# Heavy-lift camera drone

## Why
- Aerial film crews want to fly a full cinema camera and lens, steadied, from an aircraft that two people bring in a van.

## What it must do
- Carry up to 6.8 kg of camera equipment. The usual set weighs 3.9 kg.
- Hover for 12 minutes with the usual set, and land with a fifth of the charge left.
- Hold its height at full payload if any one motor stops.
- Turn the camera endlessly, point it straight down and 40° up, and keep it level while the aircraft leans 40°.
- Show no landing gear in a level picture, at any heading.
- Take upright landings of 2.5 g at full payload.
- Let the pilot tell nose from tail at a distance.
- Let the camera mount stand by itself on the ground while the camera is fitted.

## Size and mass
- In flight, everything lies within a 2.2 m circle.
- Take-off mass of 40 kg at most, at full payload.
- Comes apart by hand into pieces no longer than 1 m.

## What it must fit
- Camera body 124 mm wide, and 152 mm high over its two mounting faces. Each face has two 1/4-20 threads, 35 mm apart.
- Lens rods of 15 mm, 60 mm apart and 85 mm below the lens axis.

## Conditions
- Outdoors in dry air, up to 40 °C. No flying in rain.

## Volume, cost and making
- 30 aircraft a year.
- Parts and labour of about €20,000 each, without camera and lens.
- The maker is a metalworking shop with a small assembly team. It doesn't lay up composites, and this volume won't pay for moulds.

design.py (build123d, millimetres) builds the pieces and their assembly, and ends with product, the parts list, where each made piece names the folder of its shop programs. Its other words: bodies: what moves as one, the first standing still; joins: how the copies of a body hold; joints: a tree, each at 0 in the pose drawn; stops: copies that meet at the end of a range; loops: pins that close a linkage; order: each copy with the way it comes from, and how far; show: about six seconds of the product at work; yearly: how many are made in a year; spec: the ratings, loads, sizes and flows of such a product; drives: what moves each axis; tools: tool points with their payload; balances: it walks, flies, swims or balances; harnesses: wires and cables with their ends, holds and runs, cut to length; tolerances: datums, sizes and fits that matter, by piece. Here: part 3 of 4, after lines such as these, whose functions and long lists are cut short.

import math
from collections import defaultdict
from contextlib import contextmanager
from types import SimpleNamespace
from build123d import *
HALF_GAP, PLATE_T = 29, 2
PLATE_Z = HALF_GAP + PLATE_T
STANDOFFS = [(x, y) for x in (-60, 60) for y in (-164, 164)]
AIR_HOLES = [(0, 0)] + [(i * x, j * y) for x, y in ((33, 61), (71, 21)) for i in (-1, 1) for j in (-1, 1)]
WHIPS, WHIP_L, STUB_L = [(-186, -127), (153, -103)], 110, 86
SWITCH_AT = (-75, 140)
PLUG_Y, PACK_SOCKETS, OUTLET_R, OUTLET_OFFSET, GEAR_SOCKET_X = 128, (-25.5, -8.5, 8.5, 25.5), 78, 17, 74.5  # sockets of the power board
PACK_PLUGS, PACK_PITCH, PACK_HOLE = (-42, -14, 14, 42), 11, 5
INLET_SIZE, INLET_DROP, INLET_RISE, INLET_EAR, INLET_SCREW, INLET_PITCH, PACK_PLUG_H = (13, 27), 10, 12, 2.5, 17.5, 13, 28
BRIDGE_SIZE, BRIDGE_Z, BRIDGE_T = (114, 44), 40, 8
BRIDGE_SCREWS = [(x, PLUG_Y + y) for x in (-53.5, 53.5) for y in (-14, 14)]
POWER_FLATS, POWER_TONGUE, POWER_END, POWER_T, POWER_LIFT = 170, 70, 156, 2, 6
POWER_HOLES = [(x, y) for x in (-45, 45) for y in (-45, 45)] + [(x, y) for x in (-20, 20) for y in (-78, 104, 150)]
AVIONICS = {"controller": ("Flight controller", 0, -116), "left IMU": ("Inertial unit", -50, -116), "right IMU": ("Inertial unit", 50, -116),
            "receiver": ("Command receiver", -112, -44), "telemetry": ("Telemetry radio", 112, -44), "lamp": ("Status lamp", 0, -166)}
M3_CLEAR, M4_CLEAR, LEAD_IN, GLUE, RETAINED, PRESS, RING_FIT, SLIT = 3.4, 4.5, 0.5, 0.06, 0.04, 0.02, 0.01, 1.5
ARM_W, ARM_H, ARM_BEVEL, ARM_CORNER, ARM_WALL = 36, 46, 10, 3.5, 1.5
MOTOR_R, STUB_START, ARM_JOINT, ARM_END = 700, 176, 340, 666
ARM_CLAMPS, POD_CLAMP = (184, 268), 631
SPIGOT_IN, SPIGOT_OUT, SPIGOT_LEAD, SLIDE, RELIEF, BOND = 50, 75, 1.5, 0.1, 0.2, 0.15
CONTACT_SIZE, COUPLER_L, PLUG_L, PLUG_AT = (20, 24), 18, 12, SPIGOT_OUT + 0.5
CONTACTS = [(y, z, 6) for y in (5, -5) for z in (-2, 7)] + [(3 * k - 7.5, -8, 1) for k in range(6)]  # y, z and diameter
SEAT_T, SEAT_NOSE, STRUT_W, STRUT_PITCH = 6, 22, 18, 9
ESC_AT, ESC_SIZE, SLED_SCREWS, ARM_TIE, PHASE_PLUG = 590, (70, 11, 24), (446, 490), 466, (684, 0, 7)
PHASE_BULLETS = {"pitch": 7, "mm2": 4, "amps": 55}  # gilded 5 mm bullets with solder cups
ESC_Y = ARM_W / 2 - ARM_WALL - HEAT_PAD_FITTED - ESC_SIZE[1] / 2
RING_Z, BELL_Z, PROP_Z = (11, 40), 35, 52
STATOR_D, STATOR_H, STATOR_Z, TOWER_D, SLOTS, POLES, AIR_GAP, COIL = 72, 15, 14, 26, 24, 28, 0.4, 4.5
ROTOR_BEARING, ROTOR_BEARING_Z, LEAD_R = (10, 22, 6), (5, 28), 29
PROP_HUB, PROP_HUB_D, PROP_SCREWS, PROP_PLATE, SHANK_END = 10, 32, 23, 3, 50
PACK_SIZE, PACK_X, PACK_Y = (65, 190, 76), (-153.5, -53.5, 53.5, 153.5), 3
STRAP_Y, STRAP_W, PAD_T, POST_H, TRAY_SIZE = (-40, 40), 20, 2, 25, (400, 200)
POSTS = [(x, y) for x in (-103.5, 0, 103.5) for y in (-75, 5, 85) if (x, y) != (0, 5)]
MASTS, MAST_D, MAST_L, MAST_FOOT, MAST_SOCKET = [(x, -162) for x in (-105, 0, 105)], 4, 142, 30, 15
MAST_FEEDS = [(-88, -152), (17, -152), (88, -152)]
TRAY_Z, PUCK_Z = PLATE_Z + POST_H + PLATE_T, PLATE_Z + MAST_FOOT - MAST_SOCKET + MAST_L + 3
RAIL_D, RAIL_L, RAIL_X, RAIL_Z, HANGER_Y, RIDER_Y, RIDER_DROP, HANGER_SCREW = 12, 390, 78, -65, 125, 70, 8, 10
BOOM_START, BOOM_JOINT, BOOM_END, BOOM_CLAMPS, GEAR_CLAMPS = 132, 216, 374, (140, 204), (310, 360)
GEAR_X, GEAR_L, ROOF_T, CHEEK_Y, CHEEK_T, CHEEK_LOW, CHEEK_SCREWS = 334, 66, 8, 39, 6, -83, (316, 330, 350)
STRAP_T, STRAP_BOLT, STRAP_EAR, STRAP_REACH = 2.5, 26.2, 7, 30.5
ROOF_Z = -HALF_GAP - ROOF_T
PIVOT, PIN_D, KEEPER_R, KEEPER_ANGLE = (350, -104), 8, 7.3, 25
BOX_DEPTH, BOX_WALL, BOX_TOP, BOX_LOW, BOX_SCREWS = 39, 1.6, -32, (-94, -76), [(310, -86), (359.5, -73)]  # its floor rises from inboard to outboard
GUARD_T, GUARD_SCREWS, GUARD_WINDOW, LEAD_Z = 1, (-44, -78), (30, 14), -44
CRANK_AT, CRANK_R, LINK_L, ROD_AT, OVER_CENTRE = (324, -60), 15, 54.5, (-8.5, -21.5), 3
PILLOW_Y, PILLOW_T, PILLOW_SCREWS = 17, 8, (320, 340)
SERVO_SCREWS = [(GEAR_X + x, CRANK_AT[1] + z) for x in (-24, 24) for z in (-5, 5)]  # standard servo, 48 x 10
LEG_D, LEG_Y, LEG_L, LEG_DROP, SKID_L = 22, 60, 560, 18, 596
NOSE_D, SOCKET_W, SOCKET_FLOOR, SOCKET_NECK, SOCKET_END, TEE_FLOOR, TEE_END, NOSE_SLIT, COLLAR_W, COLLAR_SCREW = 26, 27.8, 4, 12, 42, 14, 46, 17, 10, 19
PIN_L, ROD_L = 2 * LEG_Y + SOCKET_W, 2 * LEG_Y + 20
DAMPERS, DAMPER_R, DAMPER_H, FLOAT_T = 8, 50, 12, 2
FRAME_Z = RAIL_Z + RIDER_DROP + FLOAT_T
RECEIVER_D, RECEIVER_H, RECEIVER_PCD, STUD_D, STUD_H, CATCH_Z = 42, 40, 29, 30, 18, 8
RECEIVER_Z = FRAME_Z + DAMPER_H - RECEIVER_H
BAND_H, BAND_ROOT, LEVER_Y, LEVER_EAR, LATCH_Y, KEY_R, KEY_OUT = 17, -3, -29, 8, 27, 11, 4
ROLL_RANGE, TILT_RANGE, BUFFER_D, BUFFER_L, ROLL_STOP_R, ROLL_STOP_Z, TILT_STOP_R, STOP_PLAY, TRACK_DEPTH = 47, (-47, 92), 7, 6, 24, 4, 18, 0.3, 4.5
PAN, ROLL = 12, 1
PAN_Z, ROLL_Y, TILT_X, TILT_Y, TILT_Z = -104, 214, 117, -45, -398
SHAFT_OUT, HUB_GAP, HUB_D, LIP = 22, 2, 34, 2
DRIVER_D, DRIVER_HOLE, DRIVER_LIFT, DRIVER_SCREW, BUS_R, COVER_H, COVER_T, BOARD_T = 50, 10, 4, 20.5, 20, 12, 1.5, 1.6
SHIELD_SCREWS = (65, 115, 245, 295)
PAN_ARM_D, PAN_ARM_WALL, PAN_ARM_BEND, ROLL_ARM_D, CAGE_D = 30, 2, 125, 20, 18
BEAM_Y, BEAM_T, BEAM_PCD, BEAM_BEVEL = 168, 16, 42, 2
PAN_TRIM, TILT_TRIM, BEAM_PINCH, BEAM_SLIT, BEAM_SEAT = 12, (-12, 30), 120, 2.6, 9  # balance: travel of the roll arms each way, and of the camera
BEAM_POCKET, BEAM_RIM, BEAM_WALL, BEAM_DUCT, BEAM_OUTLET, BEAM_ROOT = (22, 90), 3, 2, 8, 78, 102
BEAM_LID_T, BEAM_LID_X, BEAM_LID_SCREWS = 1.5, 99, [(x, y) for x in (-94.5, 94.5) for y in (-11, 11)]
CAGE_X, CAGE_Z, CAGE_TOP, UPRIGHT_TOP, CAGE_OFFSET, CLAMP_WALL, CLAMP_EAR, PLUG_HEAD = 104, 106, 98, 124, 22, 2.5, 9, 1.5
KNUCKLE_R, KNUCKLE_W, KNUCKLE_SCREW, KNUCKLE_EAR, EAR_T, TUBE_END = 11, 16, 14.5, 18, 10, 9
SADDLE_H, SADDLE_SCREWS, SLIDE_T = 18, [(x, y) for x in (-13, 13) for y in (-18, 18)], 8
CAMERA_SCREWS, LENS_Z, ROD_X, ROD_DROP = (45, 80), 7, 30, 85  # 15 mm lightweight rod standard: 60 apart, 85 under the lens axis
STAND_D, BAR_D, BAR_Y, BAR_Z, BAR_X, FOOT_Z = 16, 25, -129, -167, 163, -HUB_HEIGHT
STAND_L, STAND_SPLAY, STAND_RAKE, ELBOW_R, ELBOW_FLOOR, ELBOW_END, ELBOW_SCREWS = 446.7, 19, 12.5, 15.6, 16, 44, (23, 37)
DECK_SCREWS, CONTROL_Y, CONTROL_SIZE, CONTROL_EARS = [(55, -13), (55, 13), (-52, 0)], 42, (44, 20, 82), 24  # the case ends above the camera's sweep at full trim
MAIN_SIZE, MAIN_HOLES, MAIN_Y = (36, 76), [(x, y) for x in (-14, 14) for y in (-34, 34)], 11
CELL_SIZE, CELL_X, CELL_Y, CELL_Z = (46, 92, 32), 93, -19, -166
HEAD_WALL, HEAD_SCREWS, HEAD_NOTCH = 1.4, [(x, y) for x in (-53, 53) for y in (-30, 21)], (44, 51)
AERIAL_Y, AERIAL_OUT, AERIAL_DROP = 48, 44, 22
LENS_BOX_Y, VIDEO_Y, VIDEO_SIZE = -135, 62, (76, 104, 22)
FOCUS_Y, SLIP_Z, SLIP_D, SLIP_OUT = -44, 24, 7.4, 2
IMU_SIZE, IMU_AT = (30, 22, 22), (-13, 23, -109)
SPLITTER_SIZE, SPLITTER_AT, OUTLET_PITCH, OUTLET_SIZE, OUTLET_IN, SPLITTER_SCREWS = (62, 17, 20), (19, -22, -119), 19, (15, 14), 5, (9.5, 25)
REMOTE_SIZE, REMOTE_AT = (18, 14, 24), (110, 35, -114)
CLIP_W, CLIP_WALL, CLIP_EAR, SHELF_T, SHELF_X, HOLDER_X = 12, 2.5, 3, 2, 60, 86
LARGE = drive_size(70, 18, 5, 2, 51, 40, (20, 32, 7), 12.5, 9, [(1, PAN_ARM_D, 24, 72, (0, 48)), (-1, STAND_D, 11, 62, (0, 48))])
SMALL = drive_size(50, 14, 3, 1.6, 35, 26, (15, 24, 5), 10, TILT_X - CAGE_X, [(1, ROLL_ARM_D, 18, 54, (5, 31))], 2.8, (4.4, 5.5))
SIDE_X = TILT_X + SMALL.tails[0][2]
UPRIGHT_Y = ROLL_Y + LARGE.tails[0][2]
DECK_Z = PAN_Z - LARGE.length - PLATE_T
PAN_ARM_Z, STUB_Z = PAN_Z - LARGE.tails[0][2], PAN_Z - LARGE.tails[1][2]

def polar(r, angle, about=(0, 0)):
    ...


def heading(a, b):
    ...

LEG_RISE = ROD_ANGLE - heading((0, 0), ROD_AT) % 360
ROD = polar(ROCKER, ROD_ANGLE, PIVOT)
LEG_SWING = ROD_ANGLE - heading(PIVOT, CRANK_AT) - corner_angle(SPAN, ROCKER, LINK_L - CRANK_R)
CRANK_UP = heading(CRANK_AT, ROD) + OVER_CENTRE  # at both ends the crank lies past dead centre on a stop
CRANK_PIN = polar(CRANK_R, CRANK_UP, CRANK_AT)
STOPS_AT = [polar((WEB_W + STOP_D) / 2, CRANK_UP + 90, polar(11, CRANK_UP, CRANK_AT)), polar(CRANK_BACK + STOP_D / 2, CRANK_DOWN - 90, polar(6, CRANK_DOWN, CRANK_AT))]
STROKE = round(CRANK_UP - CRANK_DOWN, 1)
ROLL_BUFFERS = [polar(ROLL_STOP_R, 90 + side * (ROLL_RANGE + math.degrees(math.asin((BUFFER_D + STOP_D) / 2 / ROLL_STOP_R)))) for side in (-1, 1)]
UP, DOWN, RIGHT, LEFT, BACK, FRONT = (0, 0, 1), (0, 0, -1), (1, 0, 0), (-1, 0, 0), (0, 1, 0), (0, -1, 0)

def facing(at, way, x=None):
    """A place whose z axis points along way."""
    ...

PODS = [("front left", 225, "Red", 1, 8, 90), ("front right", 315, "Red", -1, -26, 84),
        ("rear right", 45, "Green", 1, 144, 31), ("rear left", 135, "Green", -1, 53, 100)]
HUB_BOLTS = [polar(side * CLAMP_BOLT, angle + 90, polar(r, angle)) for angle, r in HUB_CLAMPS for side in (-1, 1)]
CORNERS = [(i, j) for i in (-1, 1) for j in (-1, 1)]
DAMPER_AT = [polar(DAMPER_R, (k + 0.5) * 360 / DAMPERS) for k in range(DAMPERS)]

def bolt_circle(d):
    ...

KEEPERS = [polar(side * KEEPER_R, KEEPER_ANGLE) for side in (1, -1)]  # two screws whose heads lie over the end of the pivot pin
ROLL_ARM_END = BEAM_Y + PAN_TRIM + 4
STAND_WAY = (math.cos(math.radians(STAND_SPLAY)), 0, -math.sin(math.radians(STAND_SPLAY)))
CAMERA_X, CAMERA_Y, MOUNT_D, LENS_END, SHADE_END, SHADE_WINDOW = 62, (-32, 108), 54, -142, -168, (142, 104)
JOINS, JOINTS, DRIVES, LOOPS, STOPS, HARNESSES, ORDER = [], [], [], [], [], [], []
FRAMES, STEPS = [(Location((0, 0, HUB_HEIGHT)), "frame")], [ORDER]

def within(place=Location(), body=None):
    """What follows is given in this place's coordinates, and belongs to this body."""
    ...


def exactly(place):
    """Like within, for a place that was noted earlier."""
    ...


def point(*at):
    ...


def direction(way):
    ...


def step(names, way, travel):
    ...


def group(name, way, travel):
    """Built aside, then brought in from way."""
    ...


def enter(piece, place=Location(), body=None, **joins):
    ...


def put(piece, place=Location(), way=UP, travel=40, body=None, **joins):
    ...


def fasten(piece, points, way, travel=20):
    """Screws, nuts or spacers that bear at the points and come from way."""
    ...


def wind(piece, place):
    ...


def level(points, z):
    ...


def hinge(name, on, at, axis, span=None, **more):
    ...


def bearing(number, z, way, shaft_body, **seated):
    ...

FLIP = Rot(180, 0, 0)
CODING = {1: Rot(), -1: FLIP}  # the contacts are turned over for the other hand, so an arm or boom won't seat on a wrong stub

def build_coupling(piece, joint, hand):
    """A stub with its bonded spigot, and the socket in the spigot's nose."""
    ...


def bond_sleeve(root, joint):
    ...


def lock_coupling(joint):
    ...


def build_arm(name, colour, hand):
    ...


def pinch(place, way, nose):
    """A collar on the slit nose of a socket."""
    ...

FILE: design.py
def build_retract(name, side):
    crank, link, leg = (f"{name} {body}" for body in ("crank", "link", "leg"))
    outward, axis = Rot(0, 0, 90 - 90 * side), (0, side, 0)
    at = lambda xz, y: (side * xz[0], y, xz[1])
    toward = lambda angle: at(polar(1, angle), 0)
    flat = lambda y: facing((0, y, 0), (0, -side, 0), (side, 0, 0))
    face = CHEEK_Y + CHEEK_T
    unit = SimpleNamespace(name=name, side=side)
    with group(name + " retract", (side, 0, 0), 100):
        put("Gear roof", outward)
        with group(name + " crankshaft", DOWN, 40):
            throw = put("Crank", facing(at(CRANK_AT, 0), axis, toward(CRANK_UP)), body=crank)
            put("Link", facing(at(CRANK_PIN, 0), BACK, toward(heading(CRANK_PIN, ROD))), toward(CRANK_UP), body=link)
            put("Crank pin", facing(at(CRANK_PIN, 0), BACK), BACK, body=crank, press=throw)
            for y, which in ((1, "rear"), (-1, "front")):
                inward = (0, -y, 0)
                with group(f"{name} {which} pillow", (0, y, 0), 40):
                    pillow = put("Crank pillow", flat(y * PILLOW_Y))
                    put("Crank bush", facing(at(CRANK_AT, y * (PILLOW_Y - PILLOW_T / 2)), inward), inward, press=pillow)
                    stops = [put("Stop pin", facing(at(spot, y * (PILLOW_Y + PILLOW_T / 2)), inward), inward, press=pillow) for spot in STOPS_AT]
        fasten("Cap screw M4x16", [at((x, -HALF_GAP), y) for x in PILLOW_SCREWS for y in (-PILLOW_Y, PILLOW_Y)], UP)
        for piece, y in (("Front cheek", -1), ("Rear cheek", 1)):
            wall = put(piece, flat(y * (CHEEK_Y + CHEEK_T / 2)), (0, y, 0))
            put("Pivot bush", facing(at(PIVOT, y * face), (0, y, 0)), (0, y, 0), press=wall)
            fasten("Cap screw M4x16", [at((x, ROOF_Z + ROOF_T / 2), y * face) for x in CHEEK_SCREWS], (0, y, 0))
        with within(facing(at(CRANK_AT, -face), BACK, (side, 0, 0))):
            unit.servo, output = enter("Servo case"), enter("Servo output", Pos(0, 0, 2.1) * Rot(0, 0, -side * CRANK_UP), crank, press=throw)
            step([unit.servo, output], DOWN, 30)
        fasten("Button screw M3x8", [at(p, -face - 2.5) for p in SERVO_SCREWS], FRONT)
        for y in (-1, 1):  # the rear box covers the crank's free end
            put("Servo box" if y != side else "Mirrored servo box", facing((side * GEAR_X, y * face, 0), (0, y, 0), (-y, 0, 0)), (0, y, 0))
            fasten("Cap screw M3x45", [at(p, y * (face + BOX_DEPTH)) for p in BOX_SCREWS], (0, y, 0), 50)
        with within(outward):
            for piece, x in (("Inner guard", -1), ("Outer guard", 1)):
                with within(facing((GEAR_X + x * GEAR_L / 2, 0, 0), (x, 0, 0), (0, x, 0))):
                    put(piece)
                    fasten("Button screw M3x6", [(y * (CHEEK_Y + CHEEK_T / 2), z, GUARD_T) for y in (-1, 1) for z in GUARD_SCREWS], UP)
            step([enter("Boom saddle", Pos(x, 0, 0) * FLIP) for x in GEAR_CLAMPS], UP, 40)
            unit.boom = put("Boom")
            step([enter("Boom strap", Pos(x, 0, 0)) for x in GEAR_CLAMPS], UP, 40)
            fasten("Cap screw M4x45", [(x, y, STRAP_EAR) for x in GEAR_CLAMPS for y in (-STRAP_BOLT, STRAP_BOLT)], UP, 50)
            bond_sleeve(unit.boom, BOOM_JOINT)
            unit.grommet = put("Small grommet", Pos(GEAR_X, 0, ARM_H / 2 - ARM_WALL), snap=unit.boom)
            with group(name + " boom cap", RIGHT, 100):
                cap = put("Boom cap", Pos(BOOM_END, 0, 0), glue=unit.boom)
                unit.plug = put("Coupling plug", Pos(BOOM_JOINT + PLUG_AT, 0, 0) * CODING[side], LEFT, glue=cap)
            with within(Pos(PIVOT[0], 0, PIVOT[1]) * Rot(0, -LEG_RISE, 0), leg):
                build_leg(name)
    with within(outward):
        lock_coupling(BOOM_JOINT)
    hinge(crank, "frame", at(CRANK_AT, -PILLOW_Y), axis, [0, STROKE])
    hinge(link, crank, at(CRANK_PIN, 0), axis)
    hinge(leg, "frame", at(PIVOT, 0), axis, [-1, math.ceil(LEG_SWING)])
    LOOPS.append({"between": [link, leg], "at": point(*at(ROD, 0)), "axis": list(axis)})
    STOPS.extend({"joint": crank, "at": angle, "between": [throw, stop]} for angle, stop in zip((0, STROKE), stops))
    DRIVES.append({"joint": crank, "by": [unit.servo, output], "rated": 2, "peak": 5, "speed": 40})
    return unit

def build_leg(name):
    pins = [put(piece, facing((x, 0, z), BACK), BACK, 160) for piece, (x, z) in (("Leg pin", (0, 0)), ("Leg rod", ROD_AT))]
    tubes = []
    for y in (-1, 1):
        socket = put("Leg socket", Pos(0, y * LEG_Y, 0), (0, y, 0))
        JOINS.extend([pin, socket, "press"] for pin in pins)
        fasten("Button screw M4x6", [(x, y * PIN_L / 2, z) for x, z in KEEPERS], (0, y, 0))
        pinch(facing((SOCKET_END - 1 - COLLAR_W / 2, y * LEG_Y, -LEG_DROP), RIGHT, DOWN), UP, socket)
        tubes.append(put("Leg tube", facing((SOCKET_FLOOR, y * LEG_Y, -LEG_DROP), RIGHT), RIGHT, 50, clamp=socket))
    with group(name + " skid", RIGHT, 50):
        skid = put("Skid", facing((LEG_L, -SKID_L / 2, -LEG_DROP), BACK))
        for y, leg_tube in zip((-1, 1), tubes):
            with within(facing((LEG_L, y * LEG_Y, -LEG_DROP), LEFT, UP)):
                tee = put("Skid tee", way=(0, y, 0), travel=270, glue=skid, clamp=leg_tube)
                pinch(Pos(0, 0, TEE_END - 1 - COLLAR_W / 2), UP, tee)
            put("Skid cap", facing((LEG_L, y * SKID_L / 2, -LEG_DROP), (0, y, 0)), (0, y, 0), press=skid)


def build_drive(name, size, shaft_body, turn=0):
    """A gimbal drive about z, with its output toward -z."""
    word, number = ("Large", 6804) if size is LARGE else ("Small", 6802)
    unit = SimpleNamespace(name=name, size=size, place=FRAMES[-1][0], housing=put(word + " housing"))
    races = [bearing(number, LIP, UP, shaft_body, press=unit.housing)]
    unit.stator = put(word + " stator", Pos(0, 0, size.stack_z), travel=50, glue=unit.housing)
    with within(Rot(0, 0, turn), shaft_body), group(name + " spindle", UP, 80):
        unit.shaft = put(word + " shaft")
        unit.rotor = put(word + " rotor", Pos(0, 0, size.stack_z - 2), travel=50, glue=unit.shaft)
    with group(name + " shield", UP, 30):
        shield = put(word + " shield", Pos(0, 0, size.shield_z))
        put(word + " wave spring", Pos(0, 0, size.shield_z + size.bearing[2]), DOWN)
        races.append(bearing(number, size.shield_z, DOWN, shaft_body))
    JOINS.extend([race, unit.shaft, "press"] for race in races)
    for angle in SHIELD_SCREWS:
        fasten("Button screw M3x8", [(*polar(size.d / 2, angle), (size.shield_z + size.length) / 2)], (*polar(1, angle), 0))
    put("Encoder magnet", Pos(0, 0, size.length + 0.5), body=shaft_body, glue=unit.shaft)
    screws = [(-DRIVER_SCREW, 0), (DRIVER_SCREW, 0)]
    fasten("Spacer 4", level(screws, size.length), UP)
    for side in (-1, 1):  # under the two bus sockets
        put("Spacer 4", Pos(-8, side * BUS_R, size.length), glue=shield)
    unit.board = put("Axis board", Pos(0, 0, size.length + DRIVER_LIFT))
    unit.cover = put(word + " cover", Pos(0, 0, size.length))
    fasten("Cap screw M2.5x16", level(screws, size.length + COVER_H), UP, 25)
    return unit


def tail_screw(unit):
    """A set screw that enters a hole in the bonded tube, as a second hold."""
    _, d, z, *_ = unit.size.tails[0]
    with exactly(unit.place):
        fasten("Set screw M3x5", [(unit.size.peg, d / 2 + 3, z)], BACK)


def build_bar_boxes(cage):
    """The gimbal's inertial unit, a three-way 12 V splitter and the camera's remote receiver, on the lower bar."""
    x, y, z = IMU_AT
    cage.imu = put("Camera IMU", facing((x, y - IMU_SIZE[1] / 2, z), BACK, RIGHT), BACK, glue=cage.saddles[0])  # on an adhesive pad
    (x, y, z), (_, depth, height) = SPLITTER_AT, SPLITTER_SIZE
    with group("splitter", RIGHT, 130):
        put("Splitter shelf", Pos(0, 0, -CAGE_Z), clamp=cage.bars[0])
        cage.splitter = enter("Splitter case", facing((x, y + depth / 2, z), FRONT, RIGHT))
        step([cage.splitter] + [enter("Splitter outlet", facing((x + k * OUTLET_PITCH, y - depth / 2 + OUTLET_IN, z), FRONT, RIGHT)) for k in (-1, 0, 1)], UP, 30)
        fasten("Button screw M3x6", [(x + at, y, z - height / 2 - SHELF_T) for at in SPLITTER_SCREWS], DOWN)
    (x, y, z), height = REMOTE_AT, REMOTE_SIZE[2]
    with group("remote", RIGHT, 50):
        put("Remote holder", Pos(0, 0, -CAGE_Z), clamp=cage.bars[0])
        cage.remote = put("Remote receiver", Pos(x, y, z - height / 2))
        fasten("Button screw M3x6", [(x, y, z - height / 2 - SHELF_T)], DOWN)
    fasten("Tapping screw 2.9x9.5", [(x, ear * KNUCKLE_SCREW, -CAGE_Z - CLIP_EAR) for x, ear in ((SHELF_X, 1), (HOLDER_X, -1))], DOWN)


def build_cage():
    """The camera and its cage, about the tilt axis."""
    cage = SimpleNamespace(place=FRAMES[-1][0], camera=put("Camera"), plates=[], saddles=[], bars=[], clamps={}, uprights={})
    lens = put("Lens", facing((0, CAMERA_Y[0], LENS_Z), FRONT), FRONT)
    step([enter("Lens shade", facing((0, LENS_END, LENS_Z), FRONT, RIGHT), clamp=lens), enter("Lens filter", facing((0, SHADE_END + 3, LENS_Z), FRONT, RIGHT))], FRONT, 40)
    cage.focus = put("Focus motor", facing((-ROD_X, FOCUS_Y, LENS_Z - ROD_DROP), FRONT, (ROD_DROP, 0, -ROD_X)), DOWN)
    rods = [put("Lens rod", facing((side * ROD_X, 6, LENS_Z - ROD_DROP), FRONT), FRONT, 180, clamp=cage.camera) for side in (-1, 1)]
    JOINS.append([cage.focus, rods[0], "clamp"])
    for turn, z in ((Rot(), -CAGE_Z), (Rot(0, 180, 0), -CAGE_TOP)):
        with within(turn * Pos(0, 0, z)):
            cage.plates.append(put("Camera plate", Pos(0, 0, SADDLE_H), DOWN))
            fasten("Camera screw", [(0, y, SADDLE_H) for y in CAMERA_SCREWS], DOWN)
            cage.saddles.append(put("Camera saddle", Rot(0, 0, 180), DOWN))
            fasten("Cap screw M4x12", level(SADDLE_SCREWS, SADDLE_H - 5), DOWN)
            cage.bars.append(put("Cage bar", facing((-CAGE_X - TUBE_END, 0, 0), RIGHT), RIGHT, 200, clamp=cage.saddles[-1]))
            fasten("Cap screw M3x10", [(x, EAR_T / 2, 1.2 - CAGE_D / 2 - CLAMP_EAR) for x in (-10, 10)], BACK)
    build_bar_boxes(cage)
    # These two boxes sit on adhesive pads
    cage.lens_box = put("Lens controller", Pos(0, LENS_BOX_Y, CAGE_TOP - SADDLE_H), glue=cage.plates[1])
    cage.video = put("Video transmitter", facing((CAMERA_X, VIDEO_Y, LENS_Z), RIGHT, BACK), RIGHT, glue=cage.camera)
    for side in (-1, 1):
        with within(Pos(side * CAGE_X, -CAGE_OFFSET, 0)), group(f"cage side {len(cage.clamps) + 1}", (side, 0, 0), 40):
            cage.uprights[side] = upright = put("Cage upright", Pos(0, 0, -CAGE_Z - TUBE_END))
            for piece, z, bar in (("Tilt clamp", 0, None), ("Cage corner", -CAGE_Z, cage.bars[0]), ("Cage corner", CAGE_TOP, cage.bars[1])):
                place = Pos(0, 0, z) * Rot(0, 90 - 90 * side, 0)
                clamp = put(piece, place, DOWN if z < 0 else UP, 150, clamp=upright)
                with within(place):
                    fasten("Cap screw M3x10", [(EAR_T / 2, -KNUCKLE_SCREW, 0)], RIGHT)
                    if bar:
                        fasten("Cap screw M3x10", [(0, CAGE_OFFSET + KNUCKLE_SCREW, EAR_T / 2)], UP)
                        JOINS.append([clamp, bar, "clamp"])
                    else:
                        cage.clamps[side] = clamp
        for z, end, way, bar in zip((-CAGE_Z, CAGE_TOP), (-CAGE_Z - TUBE_END, UPRIGHT_TOP), (DOWN, UP), cage.bars):
            put("Cage plug", facing((side * (CAGE_X + TUBE_END), 0, z), (side, 0, 0)), (side, 0, 0), 15, press=bar)
            put("Cage plug", facing((side * CAGE_X, -CAGE_OFFSET, end), way), way, 15, press=upright)
    return cage


def build_stand(pan_housing):
    rake = (0, -math.sin(math.radians(STAND_RAKE)), -math.cos(math.radians(STAND_RAKE)))
    stub = put("Stand stub", facing((0, -LARGE.floor, STUB_Z), FRONT), FRONT, glue=pan_housing)
    with group("stand", FRONT, 60):
        bar = put("Stand bar", facing((0, BAR_Y, BAR_Z), RIGHT, rake))
        with within(facing((0, BAR_Y, STUB_Z), BACK, RIGHT)):
            JOINS.append([put("Stand clamp", way=RIGHT, travel=180, clamp=bar), stub, "clamp"])
            fasten("Cap screw M3x14", [(5, -(STAND_D + CLAMP_EAR) / 2, 0)], RIGHT)
            fasten("Cap screw M3x14", [(0, STUB_Z - BAR_Z + (BAR_D + CLAMP_EAR) / 2, 5)], UP)
        for side in (-1, 1):
            with within(facing((side * BAR_X, BAR_Y, BAR_Z), (-side, 0, 0), rake)):
                elbow = put("Stand elbow", way=DOWN, glue=bar)
                fasten("Cap screw M3x5", [(ELBOW_R, 0, z) for z in ELBOW_SCREWS], RIGHT)
                leg = put("Front stand leg", facing(Vector(STAND_WAY) * -6, STAND_WAY), STAND_WAY, glue=elbow)
                put("Stand foot", facing(Vector(STAND_WAY) * STAND_L, STAND_WAY), STAND_WAY, 15, press=leg)
    put("Stub plug", facing((0, BAR_Y - BAR_D / 2 - CLAMP_WALL, STUB_Z), FRONT), FRONT, 15, press=stub)


def build_gimbal():
    gimbal = SimpleNamespace(place=FRAMES[-1][0], tilts={}, aerials={}, arms={})
    with within(Pos(0, 0, TILT_Z) * Rot(0, ROLL, 0), "roll"):
        gimbal.roll_place = FRAMES[-1][0]
        with within(Pos(0, TILT_Y, 0), "tilt"):
            gimbal.cage = build_cage()
            gimbal.eye = point(0, 0, 0)
            with within(facing((CAGE_X + KNUCKLE_R, TILT_STOP_R, 0), RIGHT)):
                tilt_buffer = put("Stop buffer", press=put("Short stop pin", Pos(0, 0, -BUFFER_L), press=gimbal.cage.clamps[1]))
        for side, name in ((-1, "left tilt"), (1, "right tilt")):
            with within(facing((side * TILT_X, TILT_Y, 0), (side, 0, 0), BACK)), group(name + " drive", UP, 40):
                gimbal.tilts[side] = unit = build_drive(name, SMALL, "tilt")
            JOINS.append([unit.shaft, gimbal.cage.clamps[side], "glue"])  # as at roll and pan: retaining compound takes up the cross screw's play, and lets go when warmed
            with within(body="tilt"):
                fasten("Set screw M4x16", [(side * CAGE_X, TILT_Y + SMALL.bearing[0] / 2 + 14, 0)], BACK)
            gimbal.arms[side] = put("Roll arm", facing((side * SIDE_X, ROLL_ARM_END, 0), FRONT, UP), BACK, glue=unit.housing)
            tail_screw(unit)
            with within(Pos(side * SIDE_X, AERIAL_Y, 0) * Rot(0, 0, 90 - 90 * side)):
                put("Aerial bracket", way=(0, side, 0), travel=120, glue=gimbal.arms[side])
                foot = Pos(AERIAL_OUT, 0, -AERIAL_DROP)
                gimbal.aerials[side] = enter("Aerial stem", foot)
                step([gimbal.aerials[side], enter("Aerial head", foot)], DOWN, 20)
                fasten("SMA nut", [(AERIAL_OUT, 0, PLATE_T - AERIAL_DROP)], UP)
        with group("roll yoke", BACK, 40):
            gimbal.beam = put("Roll beam", facing((0, BEAM_Y - BEAM_T, 0), BACK, LEFT))
            put("Plate grommet", facing((BEAM_OUTLET, BEAM_Y - BEAM_T, 0), BACK), FRONT, snap=gimbal.beam)
            put("Beam lid", facing((0, BEAM_Y - BEAM_LID_T, 0), BACK, LEFT), BACK)
            fasten("Button screw M3x6", [(x, BEAM_Y, z) for x, z in BEAM_LID_SCREWS], BACK)
            hub = put("Roll hub", facing((0, ROLL_Y - HUB_GAP, 0), FRONT, UP), BACK)
            roll_pin = put("Stop pin", facing((LARGE.bearing[0] / 2 + 0.5, ROLL_Y - HUB_GAP - ROLL_STOP_Z, 0), RIGHT), RIGHT, press=hub)
            fasten("Cap screw M4x25", [(x, BEAM_Y - BEAM_T, z) for x, z in bolt_circle(BEAM_PCD)], FRONT, 30)
        JOINS.extend([arm, gimbal.beam, "clamp"] for arm in gimbal.arms.values())
        fasten("Cap screw M4x20", [(side * BEAM_PINCH, BEAM_Y - BEAM_T / 2, BEAM_SEAT) for side in (-1, 1)], UP, 30)
        for side, arm in gimbal.arms.items():
            put("Roll arm plug", facing((side * SIDE_X, ROLL_ARM_END, 0), BACK), BACK, 15, press=arm)
        fasten("Set screw M3x5", [(side * SIDE_X, BEAM_Y - BEAM_T / 2, ROLL_ARM_D / 2 + 3) for side in (-1, 1)], UP)
    with within(facing((0, ROLL_Y, TILT_Z), BACK, UP)), group("roll drive", UP, 40):
        gimbal.roll = build_drive("roll", LARGE, "roll", ROLL)
        tip = -HUB_GAP - ROLL_STOP_Z - BUFFER_L / 2
        roll_buffers = [put("Stop buffer", Pos(x, y, tip), DOWN, press=put("Stop pin", Pos(x, y, tip), DOWN, press=gimbal.roll.housing)) for x, y in ROLL_BUFFERS]
    with within(Pos(0, ROLL_Y - LARGE.pin, TILT_Z) * Rot(0, ROLL, 0), "roll"):
        for side in (-1, 1):
            fasten("Set screw M4x10", [(0, 0, side * HUB_D / 2)], (0, 0, side))
    gimbal.arm = put("Pan arm", Pos(0, 0, PAN_ARM_Z), glue=gimbal.roll.housing)
    with within(Pos(0, ROLL_Y + LARGE.tails[1][2], FOOT_Z + PLUG_HEAD)):
        leg = put("Rear stand leg", way=DOWN, glue=gimbal.roll.housing)
        put("Stand foot", FLIP, DOWN, 15, press=leg)
    with group("pan head", FRONT, 50):
        build_pan_head(gimbal)
    JOINS.extend([[gimbal.roll.shaft, hub, "glue"], [gimbal.arm, gimbal.pan.housing, "glue"]])
    build_stand(gimbal.pan.housing)
    for unit in (gimbal.roll, gimbal.pan):
        tail_screw(unit)
    close_pan_head(gimbal)
    hinge("pan", "frame", (0, 0, PAN_Z - LARGE.length / 2), UP)
    hinge("roll", "pan", (0, UPRIGHT_Y, TILT_Z), BACK, roll_ends := [-ROLL_RANGE - ROLL, ROLL_RANGE - ROLL])
    STOPS.extend({"joint": "roll", "at": angle, "between": [roll_pin, buffer]} for angle, buffer in zip(roll_ends, roll_buffers))  # the controller stays 2 degrees short of the buffers
    STOPS.extend({"joint": "tilt", "at": angle, "between": [tilt_buffer, gimbal.tilts[1].housing]} for angle in TILT_RANGE)
    with within(Pos(0, TILT_Y, TILT_Z) * Rot(0, ROLL, 0)):
        hinge("tilt", "roll", (SIDE_X, 0, 0), RIGHT, list(TILT_RANGE))
    for name, unit, rated, peak, speed in (("pan", gimbal.pan, 1.25, 2.5, 150), ("roll", gimbal.roll, 1.25, 2.5, 100), ("tilt", gimbal.tilts[1], 2 * 0.42, 2 * 1.2, 150)):
        DRIVES.append({"joint": name, "by": [unit.stator, unit.rotor], "rated": rated, "peak": peak, "speed": speed})
    return gimbal


def build_pan_head(gimbal):
    with within(facing((0, 0, PAN_Z), DOWN, BACK)):
        gimbal.pan = unit = build_drive("pan", LARGE, "frame", 90 + PAN)
        gimbal.ring = [enter("Slip ring body", Pos(0, 0, SLIP_Z), "frame", glue=unit.shaft), enter("Slip ring rotor", Pos(0, 0, SLIP_Z + 10))]
        step(gimbal.ring, DOWN, 100)
        put("Small grommet", Pos(0, 0, LARGE.length + COVER_H - COVER_T), snap=unit.cover, press=gimbal.ring[1])  # turns the rotor and lets it float
        with within(Pos(0, 0, -HUB_GAP) * Rot(0, 0, 90 + PAN) * FLIP, "frame"):
            gimbal.stud = put("Release stud", glue=unit.shaft)
            for side in (-1, 1):
                fasten("Set screw M4x10", [(side * HUB_D / 2, 0, LARGE.pin - HUB_GAP)], (side, 0, 0))
    gimbal.deck = put("Pan deck", Pos(0, 0, DECK_Z), DOWN)
    fasten("Button screw M3x8", [(b, a, DECK_Z) for a, b in DECK_SCREWS], DOWN)
    with group("gimbal control", DOWN, 20), within(facing((0, CONTROL_Y, DECK_Z - CONTROL_SIZE[2] / 2), BACK, LEFT)):
        put("Control case")
        gimbal.board = put("Gimbal board", Pos(0, 0, MAIN_Y + BOARD_T) * Rot(0, 180, 0))
        put("Control lid", Pos(0, 0, CONTROL_SIZE[1]))
        fasten("Tapping screw 2.2x16", level(MAIN_HOLES, CONTROL_SIZE[1] + 2), UP)
    fasten("Tapping screw 2.9x9.5", [(side * CONTROL_EARS, CONTROL_Y + CONTROL_SIZE[1] / 2, DECK_Z + PLATE_T) for side in (-1, 1)], UP)


def close_pan_head(gimbal):
    shell = put("Head shell", Pos(0, 0, DECK_Z), DOWN, 60)
    put("Head cowl", Pos(0, 0, DECK_Z), travel=90)
    fasten("Tapping screw 2.9x9.5", level(HEAD_SCREWS, DECK_Z + PLATE_T + HEAD_WALL), UP, 40)
    gimbal.packs = [put("Gimbal pack", Pos(side * CELL_X, CELL_Y, CELL_Z) * Rot(0, 90 - 90 * side, 0), FRONT, 45, snap=shell) for side in (-1, 1)]


def build_isolator():
    with group("isolator", DOWN, 60):
        put("Isolator frame", Pos(0, 0, FRAME_Z - FLOAT_T))
        for i, j in CORNERS:
            put("Rail rider", Pos(i * RAIL_X, j * RIDER_Y, FRAME_Z - FLOAT_T), DOWN)
        fasten("Button screw M3x8", [(i * RAIL_X + k * HANGER_SCREW, j * RIDER_Y, FRAME_Z) for i, j in CORNERS for k in (-1, 1)], UP)
        fasten("Damper", level(DAMPER_AT, FRAME_Z), UP)
        fasten("Button screw M4x6", level(DAMPER_AT, FRAME_Z - FLOAT_T), DOWN)
        put("Floating plate", Pos(0, 0, FRAME_Z + DAMPER_H))
        with group("release", DOWN, 60), within(Pos(0, 0, RECEIVER_Z)):
            socket = put("Release socket")
            put("Stop pin", Pos(0, KEY_R, BAND_H + SLIT - KEY_OUT), press=socket)
            put("Cam lever", facing((LEVER_EAR, LEVER_Y, CATCH_Z), RIGHT, FRONT), RIGHT)
        fasten("Button screw M4x6", level(DAMPER_AT, FRAME_Z + DAMPER_H + FLOAT_T), UP)
        fasten("Button screw M4x8", level(bolt_circle(RECEIVER_PCD), FRAME_Z + DAMPER_H + FLOAT_T), UP)
    for side in (-1, 1):
        rail = put("Rail", facing((side * RAIL_X, -RAIL_L / 2, RAIL_Z), BACK), FRONT, 400)
        put("Rail cap", facing((side * RAIL_X, RAIL_L / 2, RAIL_Z), BACK), BACK, press=rail)
    fasten("Set screw M3x5", [(i * RAIL_X, j * HANGER_Y, RAIL_Z - RAIL_D / 2 - 5) for i, j in CORNERS], DOWN, 8)
    fasten("Set screw M3x5", [(i * RAIL_X, j * RIDER_Y, RAIL_Z - RAIL_D / 2 - 5) for i, j in CORNERS], DOWN, 8)
    return socket


def build_hub():
    hub = SimpleNamespace(lower=put("Lower plate", Pos(0, 0, -PLATE_Z)))
    for i, j in CORNERS:
        put("Rail hanger", Pos(i * RAIL_X, j * HANGER_Y, -PLATE_Z), DOWN)
    fasten("Button screw M3x8", [(i * RAIL_X + k * HANGER_SCREW, j * HANGER_Y, -HALF_GAP) for i, j in CORNERS for k in (-1, 1)], UP)
    fasten("Standoff", level(STANDOFFS, -HALF_GAP), UP)
    fasten("Button screw M3x8", level(STANDOFFS, -PLATE_Z), DOWN)
    put("Large grommet", Pos(*AIR_HOLES[3], -PLATE_Z), snap=hub.lower)
    fasten("Spacer 6", level(POWER_HOLES, -HALF_GAP), UP)
    hub.board = put("Power board", Pos(0, 0, POWER_LIFT - HALF_GAP))
    fasten("Button screw M3x16", level(POWER_HOLES, -PLATE_Z), DOWN)
    fasten("Lock nut M3", level(POWER_HOLES, POWER_LIFT + POWER_T - HALF_GAP), UP)
    put("Inlet bridge", Pos(0, PLUG_Y, 0), travel=80)
    fasten("Tapping screw 2.9x9.5", level(BRIDGE_SCREWS, -PLATE_Z), DOWN)
    hub.inlets = [put("Pack inlet", Pos(x, PLUG_Y, BRIDGE_Z)) for x in PACK_PLUGS]
    fasten("Tapping screw 2.9x9.5", [(x, PLUG_Y + side * INLET_SCREW, BRIDGE_Z + INLET_EAR) for x in PACK_PLUGS for side in (-1, 1)], UP)
    hub.units = {name: put(piece, Pos(x, y, -HALF_GAP), glue=hub.lower) for name, (piece, x, y) in AVIONICS.items()}  # on adhesive foam pads
    hub.whips = [put(piece, Pos(x, y, -PLATE_Z), DOWN) for piece, (x, y) in zip(("Whip aerial", "Stub aerial"), WHIPS)]
    fasten("SMA nut", level(WHIPS, -HALF_GAP), UP)
    roots = [(name, angle, hand, ARM_CLAMPS, "Arm stub", ARM_JOINT) for name, angle, _, hand, *_ in PODS]
    roots += [(name, 90 - 90 * side, side, BOOM_CLAMPS, "Boom stub", BOOM_JOINT) for name, side in (("left", -1), ("right", 1))]
    hub.couplings = {}
    for name, angle, hand, stations, piece, joint in roots:
        with within(Rot(0, 0, angle)):
            step(cradles := [enter("Cradle", Pos(r, 0, 0) * FLIP) for r in stations], UP, 40)
            fasten("Button screw M3x6", [(r, 0, -PLATE_Z) for r in stations], DOWN)
            hub.couplings[name] = coupling = build_coupling(piece, joint, hand)
            step([enter("Clamp half", Pos(r, 0, 0), glue=coupling.stub) for r in stations], UP, 40)
            JOINS.extend([cradle, coupling.stub, "glue"] for cradle in cradles)  # the bond passes the stub's moment to the plates as pull and push
    return hub


def build_top(hub):
    with group("upper deck", UP, 60):
        hub.upper, hub.masts, hub.pucks = put("Upper plate", Pos(0, 0, HALF_GAP)), [], []
        fasten("Tray post", level(POSTS, PLATE_Z), UP)
        for x, y in MASTS:
            with within(Pos(x, y, PLATE_Z)):
                foot = put("Mast foot")
                hub.masts.append(put("Mast", Pos(0, 0, MAST_FOOT - MAST_SOCKET), glue=foot))
                top = put("Mast seat", Pos(0, 0, PUCK_Z - 3 - PLATE_Z), glue=hub.masts[-1])
                hub.pucks.append(put("GNSS puck", Pos(0, 0, PUCK_Z - PLATE_Z), glue=top))
        for x, y in MAST_FEEDS:
            put("Plate grommet", Pos(x, y, HALF_GAP), DOWN, snap=hub.upper)
        fasten("Button screw M3x8", level(POSTS + MASTS, HALF_GAP), DOWN)
        hub.switch = put("Arming switch", Pos(*SWITCH_AT, PLATE_Z), DOWN)
        fasten("Switch nut", [(*SWITCH_AT, PLATE_Z)], UP)
    fasten("Cap screw M4x70", level(HUB_BOLTS, -PLATE_Z), DOWN, 75)
    fasten("Lock nut M4", level(HUB_BOLTS, PLATE_Z), UP)
    fasten("Button screw M3x8", level(STANDOFFS, PLATE_Z), UP)


def build_packs():
    packs = []
    HUB.tray = put("Tray", Pos(0, 0, TRAY_Z - PLATE_T))
    fasten("Button screw M3x8", level(POSTS, TRAY_Z), UP)
    for x in PACK_X:
        pads = [put("Pack pad", Pos(x, PACK_Y + y, TRAY_Z), glue=HUB.tray) for y in STRAP_Y]
        packs.append(put("Flight pack", Pos(x, PACK_Y, TRAY_Z + PAD_T), travel=100))
        for y, pad in zip(STRAP_Y, pads):
            band = wind("Flight pack strap", Pos(x, PACK_Y + y, TRAY_Z + (PAD_T + PACK_SIZE[2] - PLATE_T) / 2))
            JOINS.extend([[band, packs[-1], "tie"], [pad, packs[-1], "glue"]])  # each half of the pad is stuck on, and they part by hand; the strap also goes round the tray
    HUB.plugs = [put("Pack plug", Pos(x, PLUG_Y, BRIDGE_Z + INLET_RISE), press=inlet) for x, inlet in zip(PACK_PLUGS, HUB.inlets)]
    return packs


def fit_propellers(name, hand):
    for tier, turn, sense in (("upper", Rot(), hand), ("lower", FLIP, -hand)):
        rotor = f"{name} {tier} rotor"
        with within(turn * Pos(MOTOR_R, 0, HALF_GAP + SEAT_T + PROP_Z) * Rot(0, 0, SPIN[rotor]), rotor):
            put("Anticlockwise propeller" if sense > 0 else "Clockwise propeller", Pos(0, 0, PROP_HUB / 2) * turn)
            put("Propeller plate", Pos(0, 0, PROP_HUB))
            fasten("Button screw M4x20", [(side * PROP_SCREWS / 2, 0, PROP_HUB + PROP_PLATE) for side in (-1, 1)], UP, 25)


SPIN = {f"{name} {tier} rotor": sign * (angle - arm) for name, arm, _, _, *angles in PODS for tier, sign, angle in zip(("upper", "lower"), (1, -1), angles)}
HUB, ARMS = build_hub(), []
build_top(HUB)
for pod in PODS:
    with within(Rot(0, 0, pod[1])):
        ARMS.append(build_arm(pod[0], *pod[2:4]))
RETRACTS = [build_retract("left", -1), build_retract("right", 1)]
RELEASE = build_isolator()
with within(Rot(0, 0, PAN), "pan"), group("gimbal", DOWN, 60):
    GIMBAL = build_gimbal()
with within(Pos(0, 0, RECEIVER_Z)):  # the latch is screwed in with the stud home, to see its bolt drop into the groove
    step([enter(piece, facing((0, LATCH_Y, CATCH_Z), BACK, UP)) for piece in ("Latch body", "Latch bolt")], BACK, 30)
JOINS.append([RELEASE, GIMBAL.stud, "clamp"])
PACKS = build_packs()
for pod in PODS:
    with within(Rot(0, 0, pod[1])):
        fit_propellers(pod[0], pod[3])


# VBAT 44.4 V, 140 A in hover, 160 A at full payload, 470 A for seconds: two strings of two packs, 80 A each (packs 240 A; anti-spark plugs 110 A, 300 A peak) -> power board
#   -> a 60 A fuse for each of the eight speed controllers (AWG10 soldered into the board, 70 A contacts in the arm's coupling) -> rotor motors (AWG12, bullets).
#   A controller takes 20 A in hover, 41 A at rated torque and speed, and 58 A at full throttle on fresh packs. The strings have no fuse: one that opened would drop the aircraft.
# +12VL and +12VR, 3 A each, power board: one retract servo each (3 A stalled). Each has its own channel, GEAR_L or GEAR_R, as they turn opposite ways.
# +12V 0.5 A, power board: the four lamp strips.
# +5VA and +5VB, 3 A each, power board; either carries the whole 2 A: flight controller, and from it the inertial units, GNSS pucks, radios and status lamp.
# Stop: the arming switch pulls ARM low; while it is open the flight controller holds all eight throttle lines off.
# VBUS 22.2 V, 4 A at the rated torques and 10 A for a second, slow fuse 5 A (Nano-Fit, 6 A): two gimbal packs -> gimbal board -> pan, roll and right tilt boards -> camera IMU -> left tilt board.
#   The last board's solder jumper is bridged, which closes the data ring. Each axis board reads its encoder magnet and drives its stator. Commands come from the flight controller through the slip ring.
# Camera 12 V, from its own battery: video transmitter, splitter, remote receiver and focus motor; the motor's cable feeds the lens controller.
def end(on, by, at, out, row=None, **more):
    return {**({"on": on} if on else {}), "by": by, "at": point(*at), "out": direction(out), **({"row": direction(row)} if row else {}), **more}


def port(on, pins, at, out=UP, row=RIGHT, **more):
    return end(on, f"JST GH {pins}", at, out, row, keyed="by label and length", **more)


def header(board, ref, **more):
    return {"board": board, "ref": ref, "keyed": "by label and length", **more}


def hold(at, along, **by):
    return {**by, "at": point(*at), "along": direction(along)}


def run(*items, **words):
    """Ends and holds by name, free lengths, and points that the fitter leads it through."""
    return {"via": [point(*item) if isinstance(item, tuple) else item for item in items], **words}


def straight(nets, size, colours, amps):
    """Wires from end a to end b, pin for pin."""
    return [[net, f"a.{pin}", f"b.{pin}", f"{size} {colour}", amps] for pin, (net, colour) in enumerate(zip(nets.split(), colours.split()), 1)]


def cable(kind, d, amps=0.1):
    return [{"kind": kind, "d": d, "from": "a", "to": "b", "amps": amps}]


def lead(name, after, a, b, way, cover=None, **content):
    """A harness of one run, from end a to end b."""
    HARNESSES.append({"name": name, "after": after, "ends": {"a": a, "b": b}, "runs": [run("a", *way, "b", **({"cover": cover} if cover else {}))], **content})


def contacts(on, x, out, hand, used):
    """The solder cups behind a coupling's plug or socket."""
    with within(CODING[hand]):
        pins = {str(pin): point(x, *CONTACTS[pin - 1][:2]) for pin in used}
        return end(on, "solder", (x, *(sum(CONTACTS[pin - 1][k] for pin in used) / len(used) for k in (0, 1))), out, BACK, pins=pins)


def wire_arm(k, arm):
    coupling, used = HUB.couplings[arm.name], range(1, len(CONTACTS) + 1)
    inner = {"signals": header(HUB.board, f"J{21 + k}"), "socket": contacts(coupling.socket, ARM_JOINT + SPIGOT_OUT - COUPLER_L, LEFT, arm.hand, used)}
    outer = {"plug": contacts(arm.plug, ARM_JOINT + PLUG_AT + PLUG_L, RIGHT, arm.hand, used), "lamp": {"board": arm.lamp, "ref": "J1", "out": direction(UP)}}
    holds = {"fork": hold((STUB_START - 16, 0, -14), RIGHT), "mouth": hold((STUB_START + 8, 0, -14.4), RIGHT, by="glue", on=coupling.stub)}
    inner_runs = [run("signals", 80, "fork"), run("fork", 24, "mouth", 214, (280, 0, -8), "socket", cover="braid")]
    outer_runs = [run("plug", 39, "sled"), run("sled", 78, (490, 0, 6), (512, 0, 4), (504, 0, -12), "lamp")]
    # Net, its pin on the power board, its contact in the coupling, its pin in the arm, wire and amps
    lines = [("+12V", "signals.5", 9, "lamp.1", "AWG26 silicone red", 0.1), ("GND", "signals.6", 10, "lamp.2", "AWG26 silicone black", 0.1)]
    for j, (tier, turn, controller, motor) in enumerate(zip(("upper", "lower"), (Rot(), FLIP), arm.controllers, arm.motors)):
        outlet, pigtail, number = tier + " outlet", f"{arm.name} {tier} phases", 2 * k + j + 1
        with within(turn):
            phases = straight("U V W", "AWG12 silicone", "red red red", 36)
            inner[outlet], outer[tier] = {"board": HUB.board, "ref": f"J{10 + number}", "out": list(UP)}, end(controller, "solder", (ESC_AT - ESC_SIZE[0] / 2, ESC_Y, 0), LEFT, UP, pitch=4)
            lead(pigtail, f"@{arm.name} controllers", end(controller, "lead", (ESC_AT + ESC_SIZE[0] / 2, ESC_Y, 0), RIGHT, UP, pitch=5),
                 end(None, "bullet", PHASE_PLUG, LEFT, BACK, mates=f"{arm.name} {tier} motor.a", **PHASE_BULLETS), [50], wires=phases)
            lead(f"{arm.name} {tier} motor", f"@{arm.name} {tier} rotor drive", end(None, "bullet", PHASE_PLUG, RIGHT, BACK, mates=pigtail + ".b", **PHASE_BULLETS),
                 end(motor.winding, "lead", (MOTOR_R + LEAD_R, 0, HALF_GAP + SEAT_T + STATOR_Z - COIL), DOWN, BACK, pitch=5), [60, (723, 0, 15)], wires=phases)
        inner_runs.append(run(outlet, 103, (OUTLET_R + 22, (1 - 2 * j) * OUTLET_OFFSET, 5), "fork"))
        outer_runs.append(run("sled", 92, tier))
        lines += [("GND", f"{outlet}.1", 2 * j + 1, f"{tier}.1", "AWG10 silicone black", 41), (f"VBAT{number}", f"{outlet}.2", 2 * j + 2, f"{tier}.4", "AWG10 silicone red", 41),
                  (f"ESC{number}", f"signals.{2 * j + 1}", 2 * j + 5, f"{tier}.3", "AWG26 silicone white", 0.01), ("GND", f"signals.{2 * j + 2}", 2 * j + 6, f"{tier}.2", "AWG26 silicone black", 0.01)]
    HARNESSES.append({"name": arm.name + " stub", "after": "@" + coupling.name, "ends": inner, "runs": inner_runs, "holds": holds,
                      "wires": [[net, pin, f"socket.{contact}", *wire] for net, pin, contact, _, *wire in lines]})
    HARNESSES.append({"name": arm.name + " arm", "after": arm.controllers[-1], "ends": outer, "runs": outer_runs, "holds": {"sled": hold((ARM_TIE, 0, 0), RIGHT, tie=arm.sled)},
                      "wires": [[net, f"plug.{contact}", pin, *wire] for net, _, contact, pin, *wire in lines]})

def wire_retract(unit, ref):
    at, coupling, letter, used = lambda x, y, z: (unit.side * x, y, z), HUB.couplings[unit.name], unit.name[0].upper(), (7, 9, 10)
    with within(Rot(0, 0, 90 - 90 * unit.side)):
        socket = contacts(coupling.socket, BOOM_JOINT + SPIGOT_OUT - COUPLER_L, LEFT, unit.side, used)
        plug = contacts(unit.plug, BOOM_JOINT + PLUG_AT + PLUG_L, RIGHT, unit.side, used)
    wires = [[net, pin, f"b.{contact}", *wire] for (net, pin, _, *wire), contact in zip(straight(f"GEAR_{letter} +12V{letter} GND", "AWG22 silicone", "white red black", 3), used)]
    lead(unit.name + " gear stub", "@" + coupling.name, header(HUB.board, ref), socket, [48, "mouth", 140, at(220, 0, -4)],
         holds={"mouth": hold(at(BOOM_START + 8, 0, -19.6), at(1, 0, 0), by="glue", on=coupling.stub)}, wires=wires)
    lead(unit.name + " servo", unit.grommet, end(unit.servo, "lead", at(GEAR_X - 20, -69, CRANK_AT[1]), at(-1, 0, 0), UP, pitch=1.7), plug,
         [95, at(307, -63, -56), at(306, -54, -48), at(301, -50, LEAD_Z), at(291, -42, -34), "boom", 180, at(298, -14, 32), at(318, -3, 44), at(GEAR_X, 0, 32), at(GEAR_X, 0, 16), at(348, 0, -4), at(334, 0, -14)],
         holds={"boom": hold(at(290, -ARM_W / 2 - 1.8, 0), UP, by="tape", on=unit.boom)}, wires=wires)


def wire_avionics():
    units, top, radio_top = HUB.units, 20 - HALF_GAP, 12 - HALF_GAP
    controller, last = units["controller"], HUB.whips[-1]
    lead("Throttles", last, header(HUB.board, "J8"), port(controller, 15, (0, -100, top)), [65, (0, -76, 6), (0, -92, 12)],
         wires=straight(" ".join(f"ESC{k + 1}" for k in range(8)) + " GEAR_L GEAR_R ARM VOLTS AMPS GND GND", "AWG28 silicone", 13 * "white " + 2 * "black ", 0.01))
    lead("Avionics supply", last, header(HUB.board, "J9"), end(controller, "Nano-Fit 4", (-22, -100, top), UP, RIGHT), [70, (-15, -72, 14), (-22, -92, 16)],
         wires=straight("+5VA GND +5VB GND", "AWG22 silicone", "red black red black", 2))
    lead("Status lamp", last, end(units["lamp"], "lead", (0, -161.5, -4), BACK, RIGHT, pitch=1), port(controller, 4, (-6, -132, top)), [45, (-2, -150, 0), (-5, -139, 7)],
         wires=straight("+5V SCL SDA GND", "AWG28 silicone", "red black black black", 0.1))
    for side, imu, radio, whip, (x, y) in zip((-1, 1), ("left IMU", "right IMU"), ("receiver", "telemetry"), HUB.whips, WHIPS):
        (_, imu_x, imu_y), (_, radio_x, radio_y) = AVIONICS[imu], AVIONICS[radio]
        lead(imu, last, port(controller, 4, (side * 27, imu_y - 5, top), row=BACK), port(units[imu], 4, (imu_x, imu_y - 5, top), row=BACK), [41, (side * 39, imu_y - 5, 8)],
             wires=straight("+5V CANH CANL GND", "AWG28 silicone", "red yellow green black", 0.1), cover="twisted")
        lead(radio, last, port(controller, 4, (side * 27, -110, top), row=BACK), port(units[radio], 4, (radio_x - side * 9, radio_y, radio_top), row=BACK),
             [130, (side * 42, -100, 12), (side * 90, -56, 8)], wires=straight("+5V TX RX GND", "AWG28 silicone", "red yellow green black", 0.2), cover="twisted")
        lead(radio + " aerial", last, end(units[radio], "U.FL", (radio_x + side * 9, radio_y - 5, radio_top), UP, exit=direction((side, -2, 0))),
             end(whip, "lead", (x, y, 9 - PLATE_Z), UP), [120 if side < 0 else 80, (x - side * 9, y + 12, -2)], cables=cable("coax", 1.13))
    for k, (mast, puck, (x, y), (feed_x, feed_y), port_x) in enumerate(zip(HUB.masts, HUB.pucks, MASTS, MAST_FEEDS, (-22, 8, 22)), 1):
        side = math.copysign(1, feed_x - x)
        lead(f"GNSS {k}", "@upper deck", end(puck, "lead", (x + side * 20, y, PUCK_Z), DOWN), port(controller, 4, (port_x, -132, top), fitted_in_place=True),
             [68, "high", 42, "low", 148 if x else 108, (feed_x, feed_y, 44), (feed_x, feed_y, 24), ((feed_x + port_x) / 2, -141, 13)],
             holds={name: hold((x + side * 3.6, y, z), DOWN, tie=mast) for name, z in (("high", 130), ("low", 88))}, cables=cable("4x0.08 cable", 3))
    lead("Arming", "@upper deck", end(HUB.switch, "solder", (*SWITCH_AT, HALF_GAP - 10), DOWN, RIGHT, pitch=4.7), header(HUB.board, "J7"), [150, (-70, 128, -2), (-58, 98, -2), (-6, 86, 6)],
         wires=straight("ARM GND", "AWG26 silicone", "yellow black", 0.01))
    for k, (pack, inlet, plug, x, plug_x, nets) in enumerate(zip(PACKS, HUB.inlets, HUB.plugs, PACK_X, PACK_PLUGS, ("GND MID_A", "MID_A PACK", "MID_B PACK", "GND MID_B")), 1):
        outer, side, wires = k in (1, 4), math.copysign(1, x), straight(nets, "AWG6 silicone", "black red", 80)
        cups = lambda on, z, out: end(on, "solder", (plug_x, PLUG_Y, BRIDGE_Z + z), out, BACK if outer else FRONT, pitch=INLET_PITCH)
        lead(f"Pack inlet {k}", inlet, {"board": HUB.board, "ref": f"J{k}", "out": direction(UP)}, cups(inlet, -INLET_DROP, DOWN), [54 if outer else 51], wires=wires)
        way = [265, (side * 162, 150, 134), (side * 145, 190, 130), (side * 90, 175, 128), (side * 50, 136, 116)] if outer else [93, (0.85 * x, 122, 124), (1.5 * plug_x, 130, 114)]
        lead(f"Flight pack {k}", HUB.plugs[-1], end(pack, "lead", (x, PACK_Y + PACK_SIZE[1] / 2, 124), BACK, RIGHT, pitch=8), cups(plug, INLET_RISE + PACK_PLUG_H, UP), way, wires=wires)
    lead("Gimbal commands", last, end(None, "JST SM 3", GIMBAL_PLUG, FRONT, RIGHT, mates="Slip ring top.b", fitted_in_place=True), port(controller, 3, (22, -100, top)),
         [95, (18, -104, -38), (31, -82, -37), (33, -61, -32), (40, -64, -26), "plate", 85, (56, -86, -14), (34, -93, 6)],
         holds={"plate": hold((52, -76, 0.9 - HALF_GAP), (1, -1, 0), by="tape", on=HUB.lower)}, wires=COMMANDS)
    lead("Slip ring top", "@gimbal", end(GIMBAL.ring[0], "lead", (0, 0, PAN_Z - SLIP_Z), UP, RIGHT, pitch=1), end(None, "JST SM 3", GIMBAL_PLUG, BACK, RIGHT, mates="Gimbal commands.a"),
         [145, (0, 0, -44), (0, -12, -35.5)], wires=COMMANDS)


def bus_wires(data):
    return straight("VBUS GND", "AWG24 silicone", "red black", 4) + [[net, f"a.{pin}", f"b.{pin}", "AWG26 silicone black", 0.01] for pin, net in ((3, data), (4, "BACK"))]
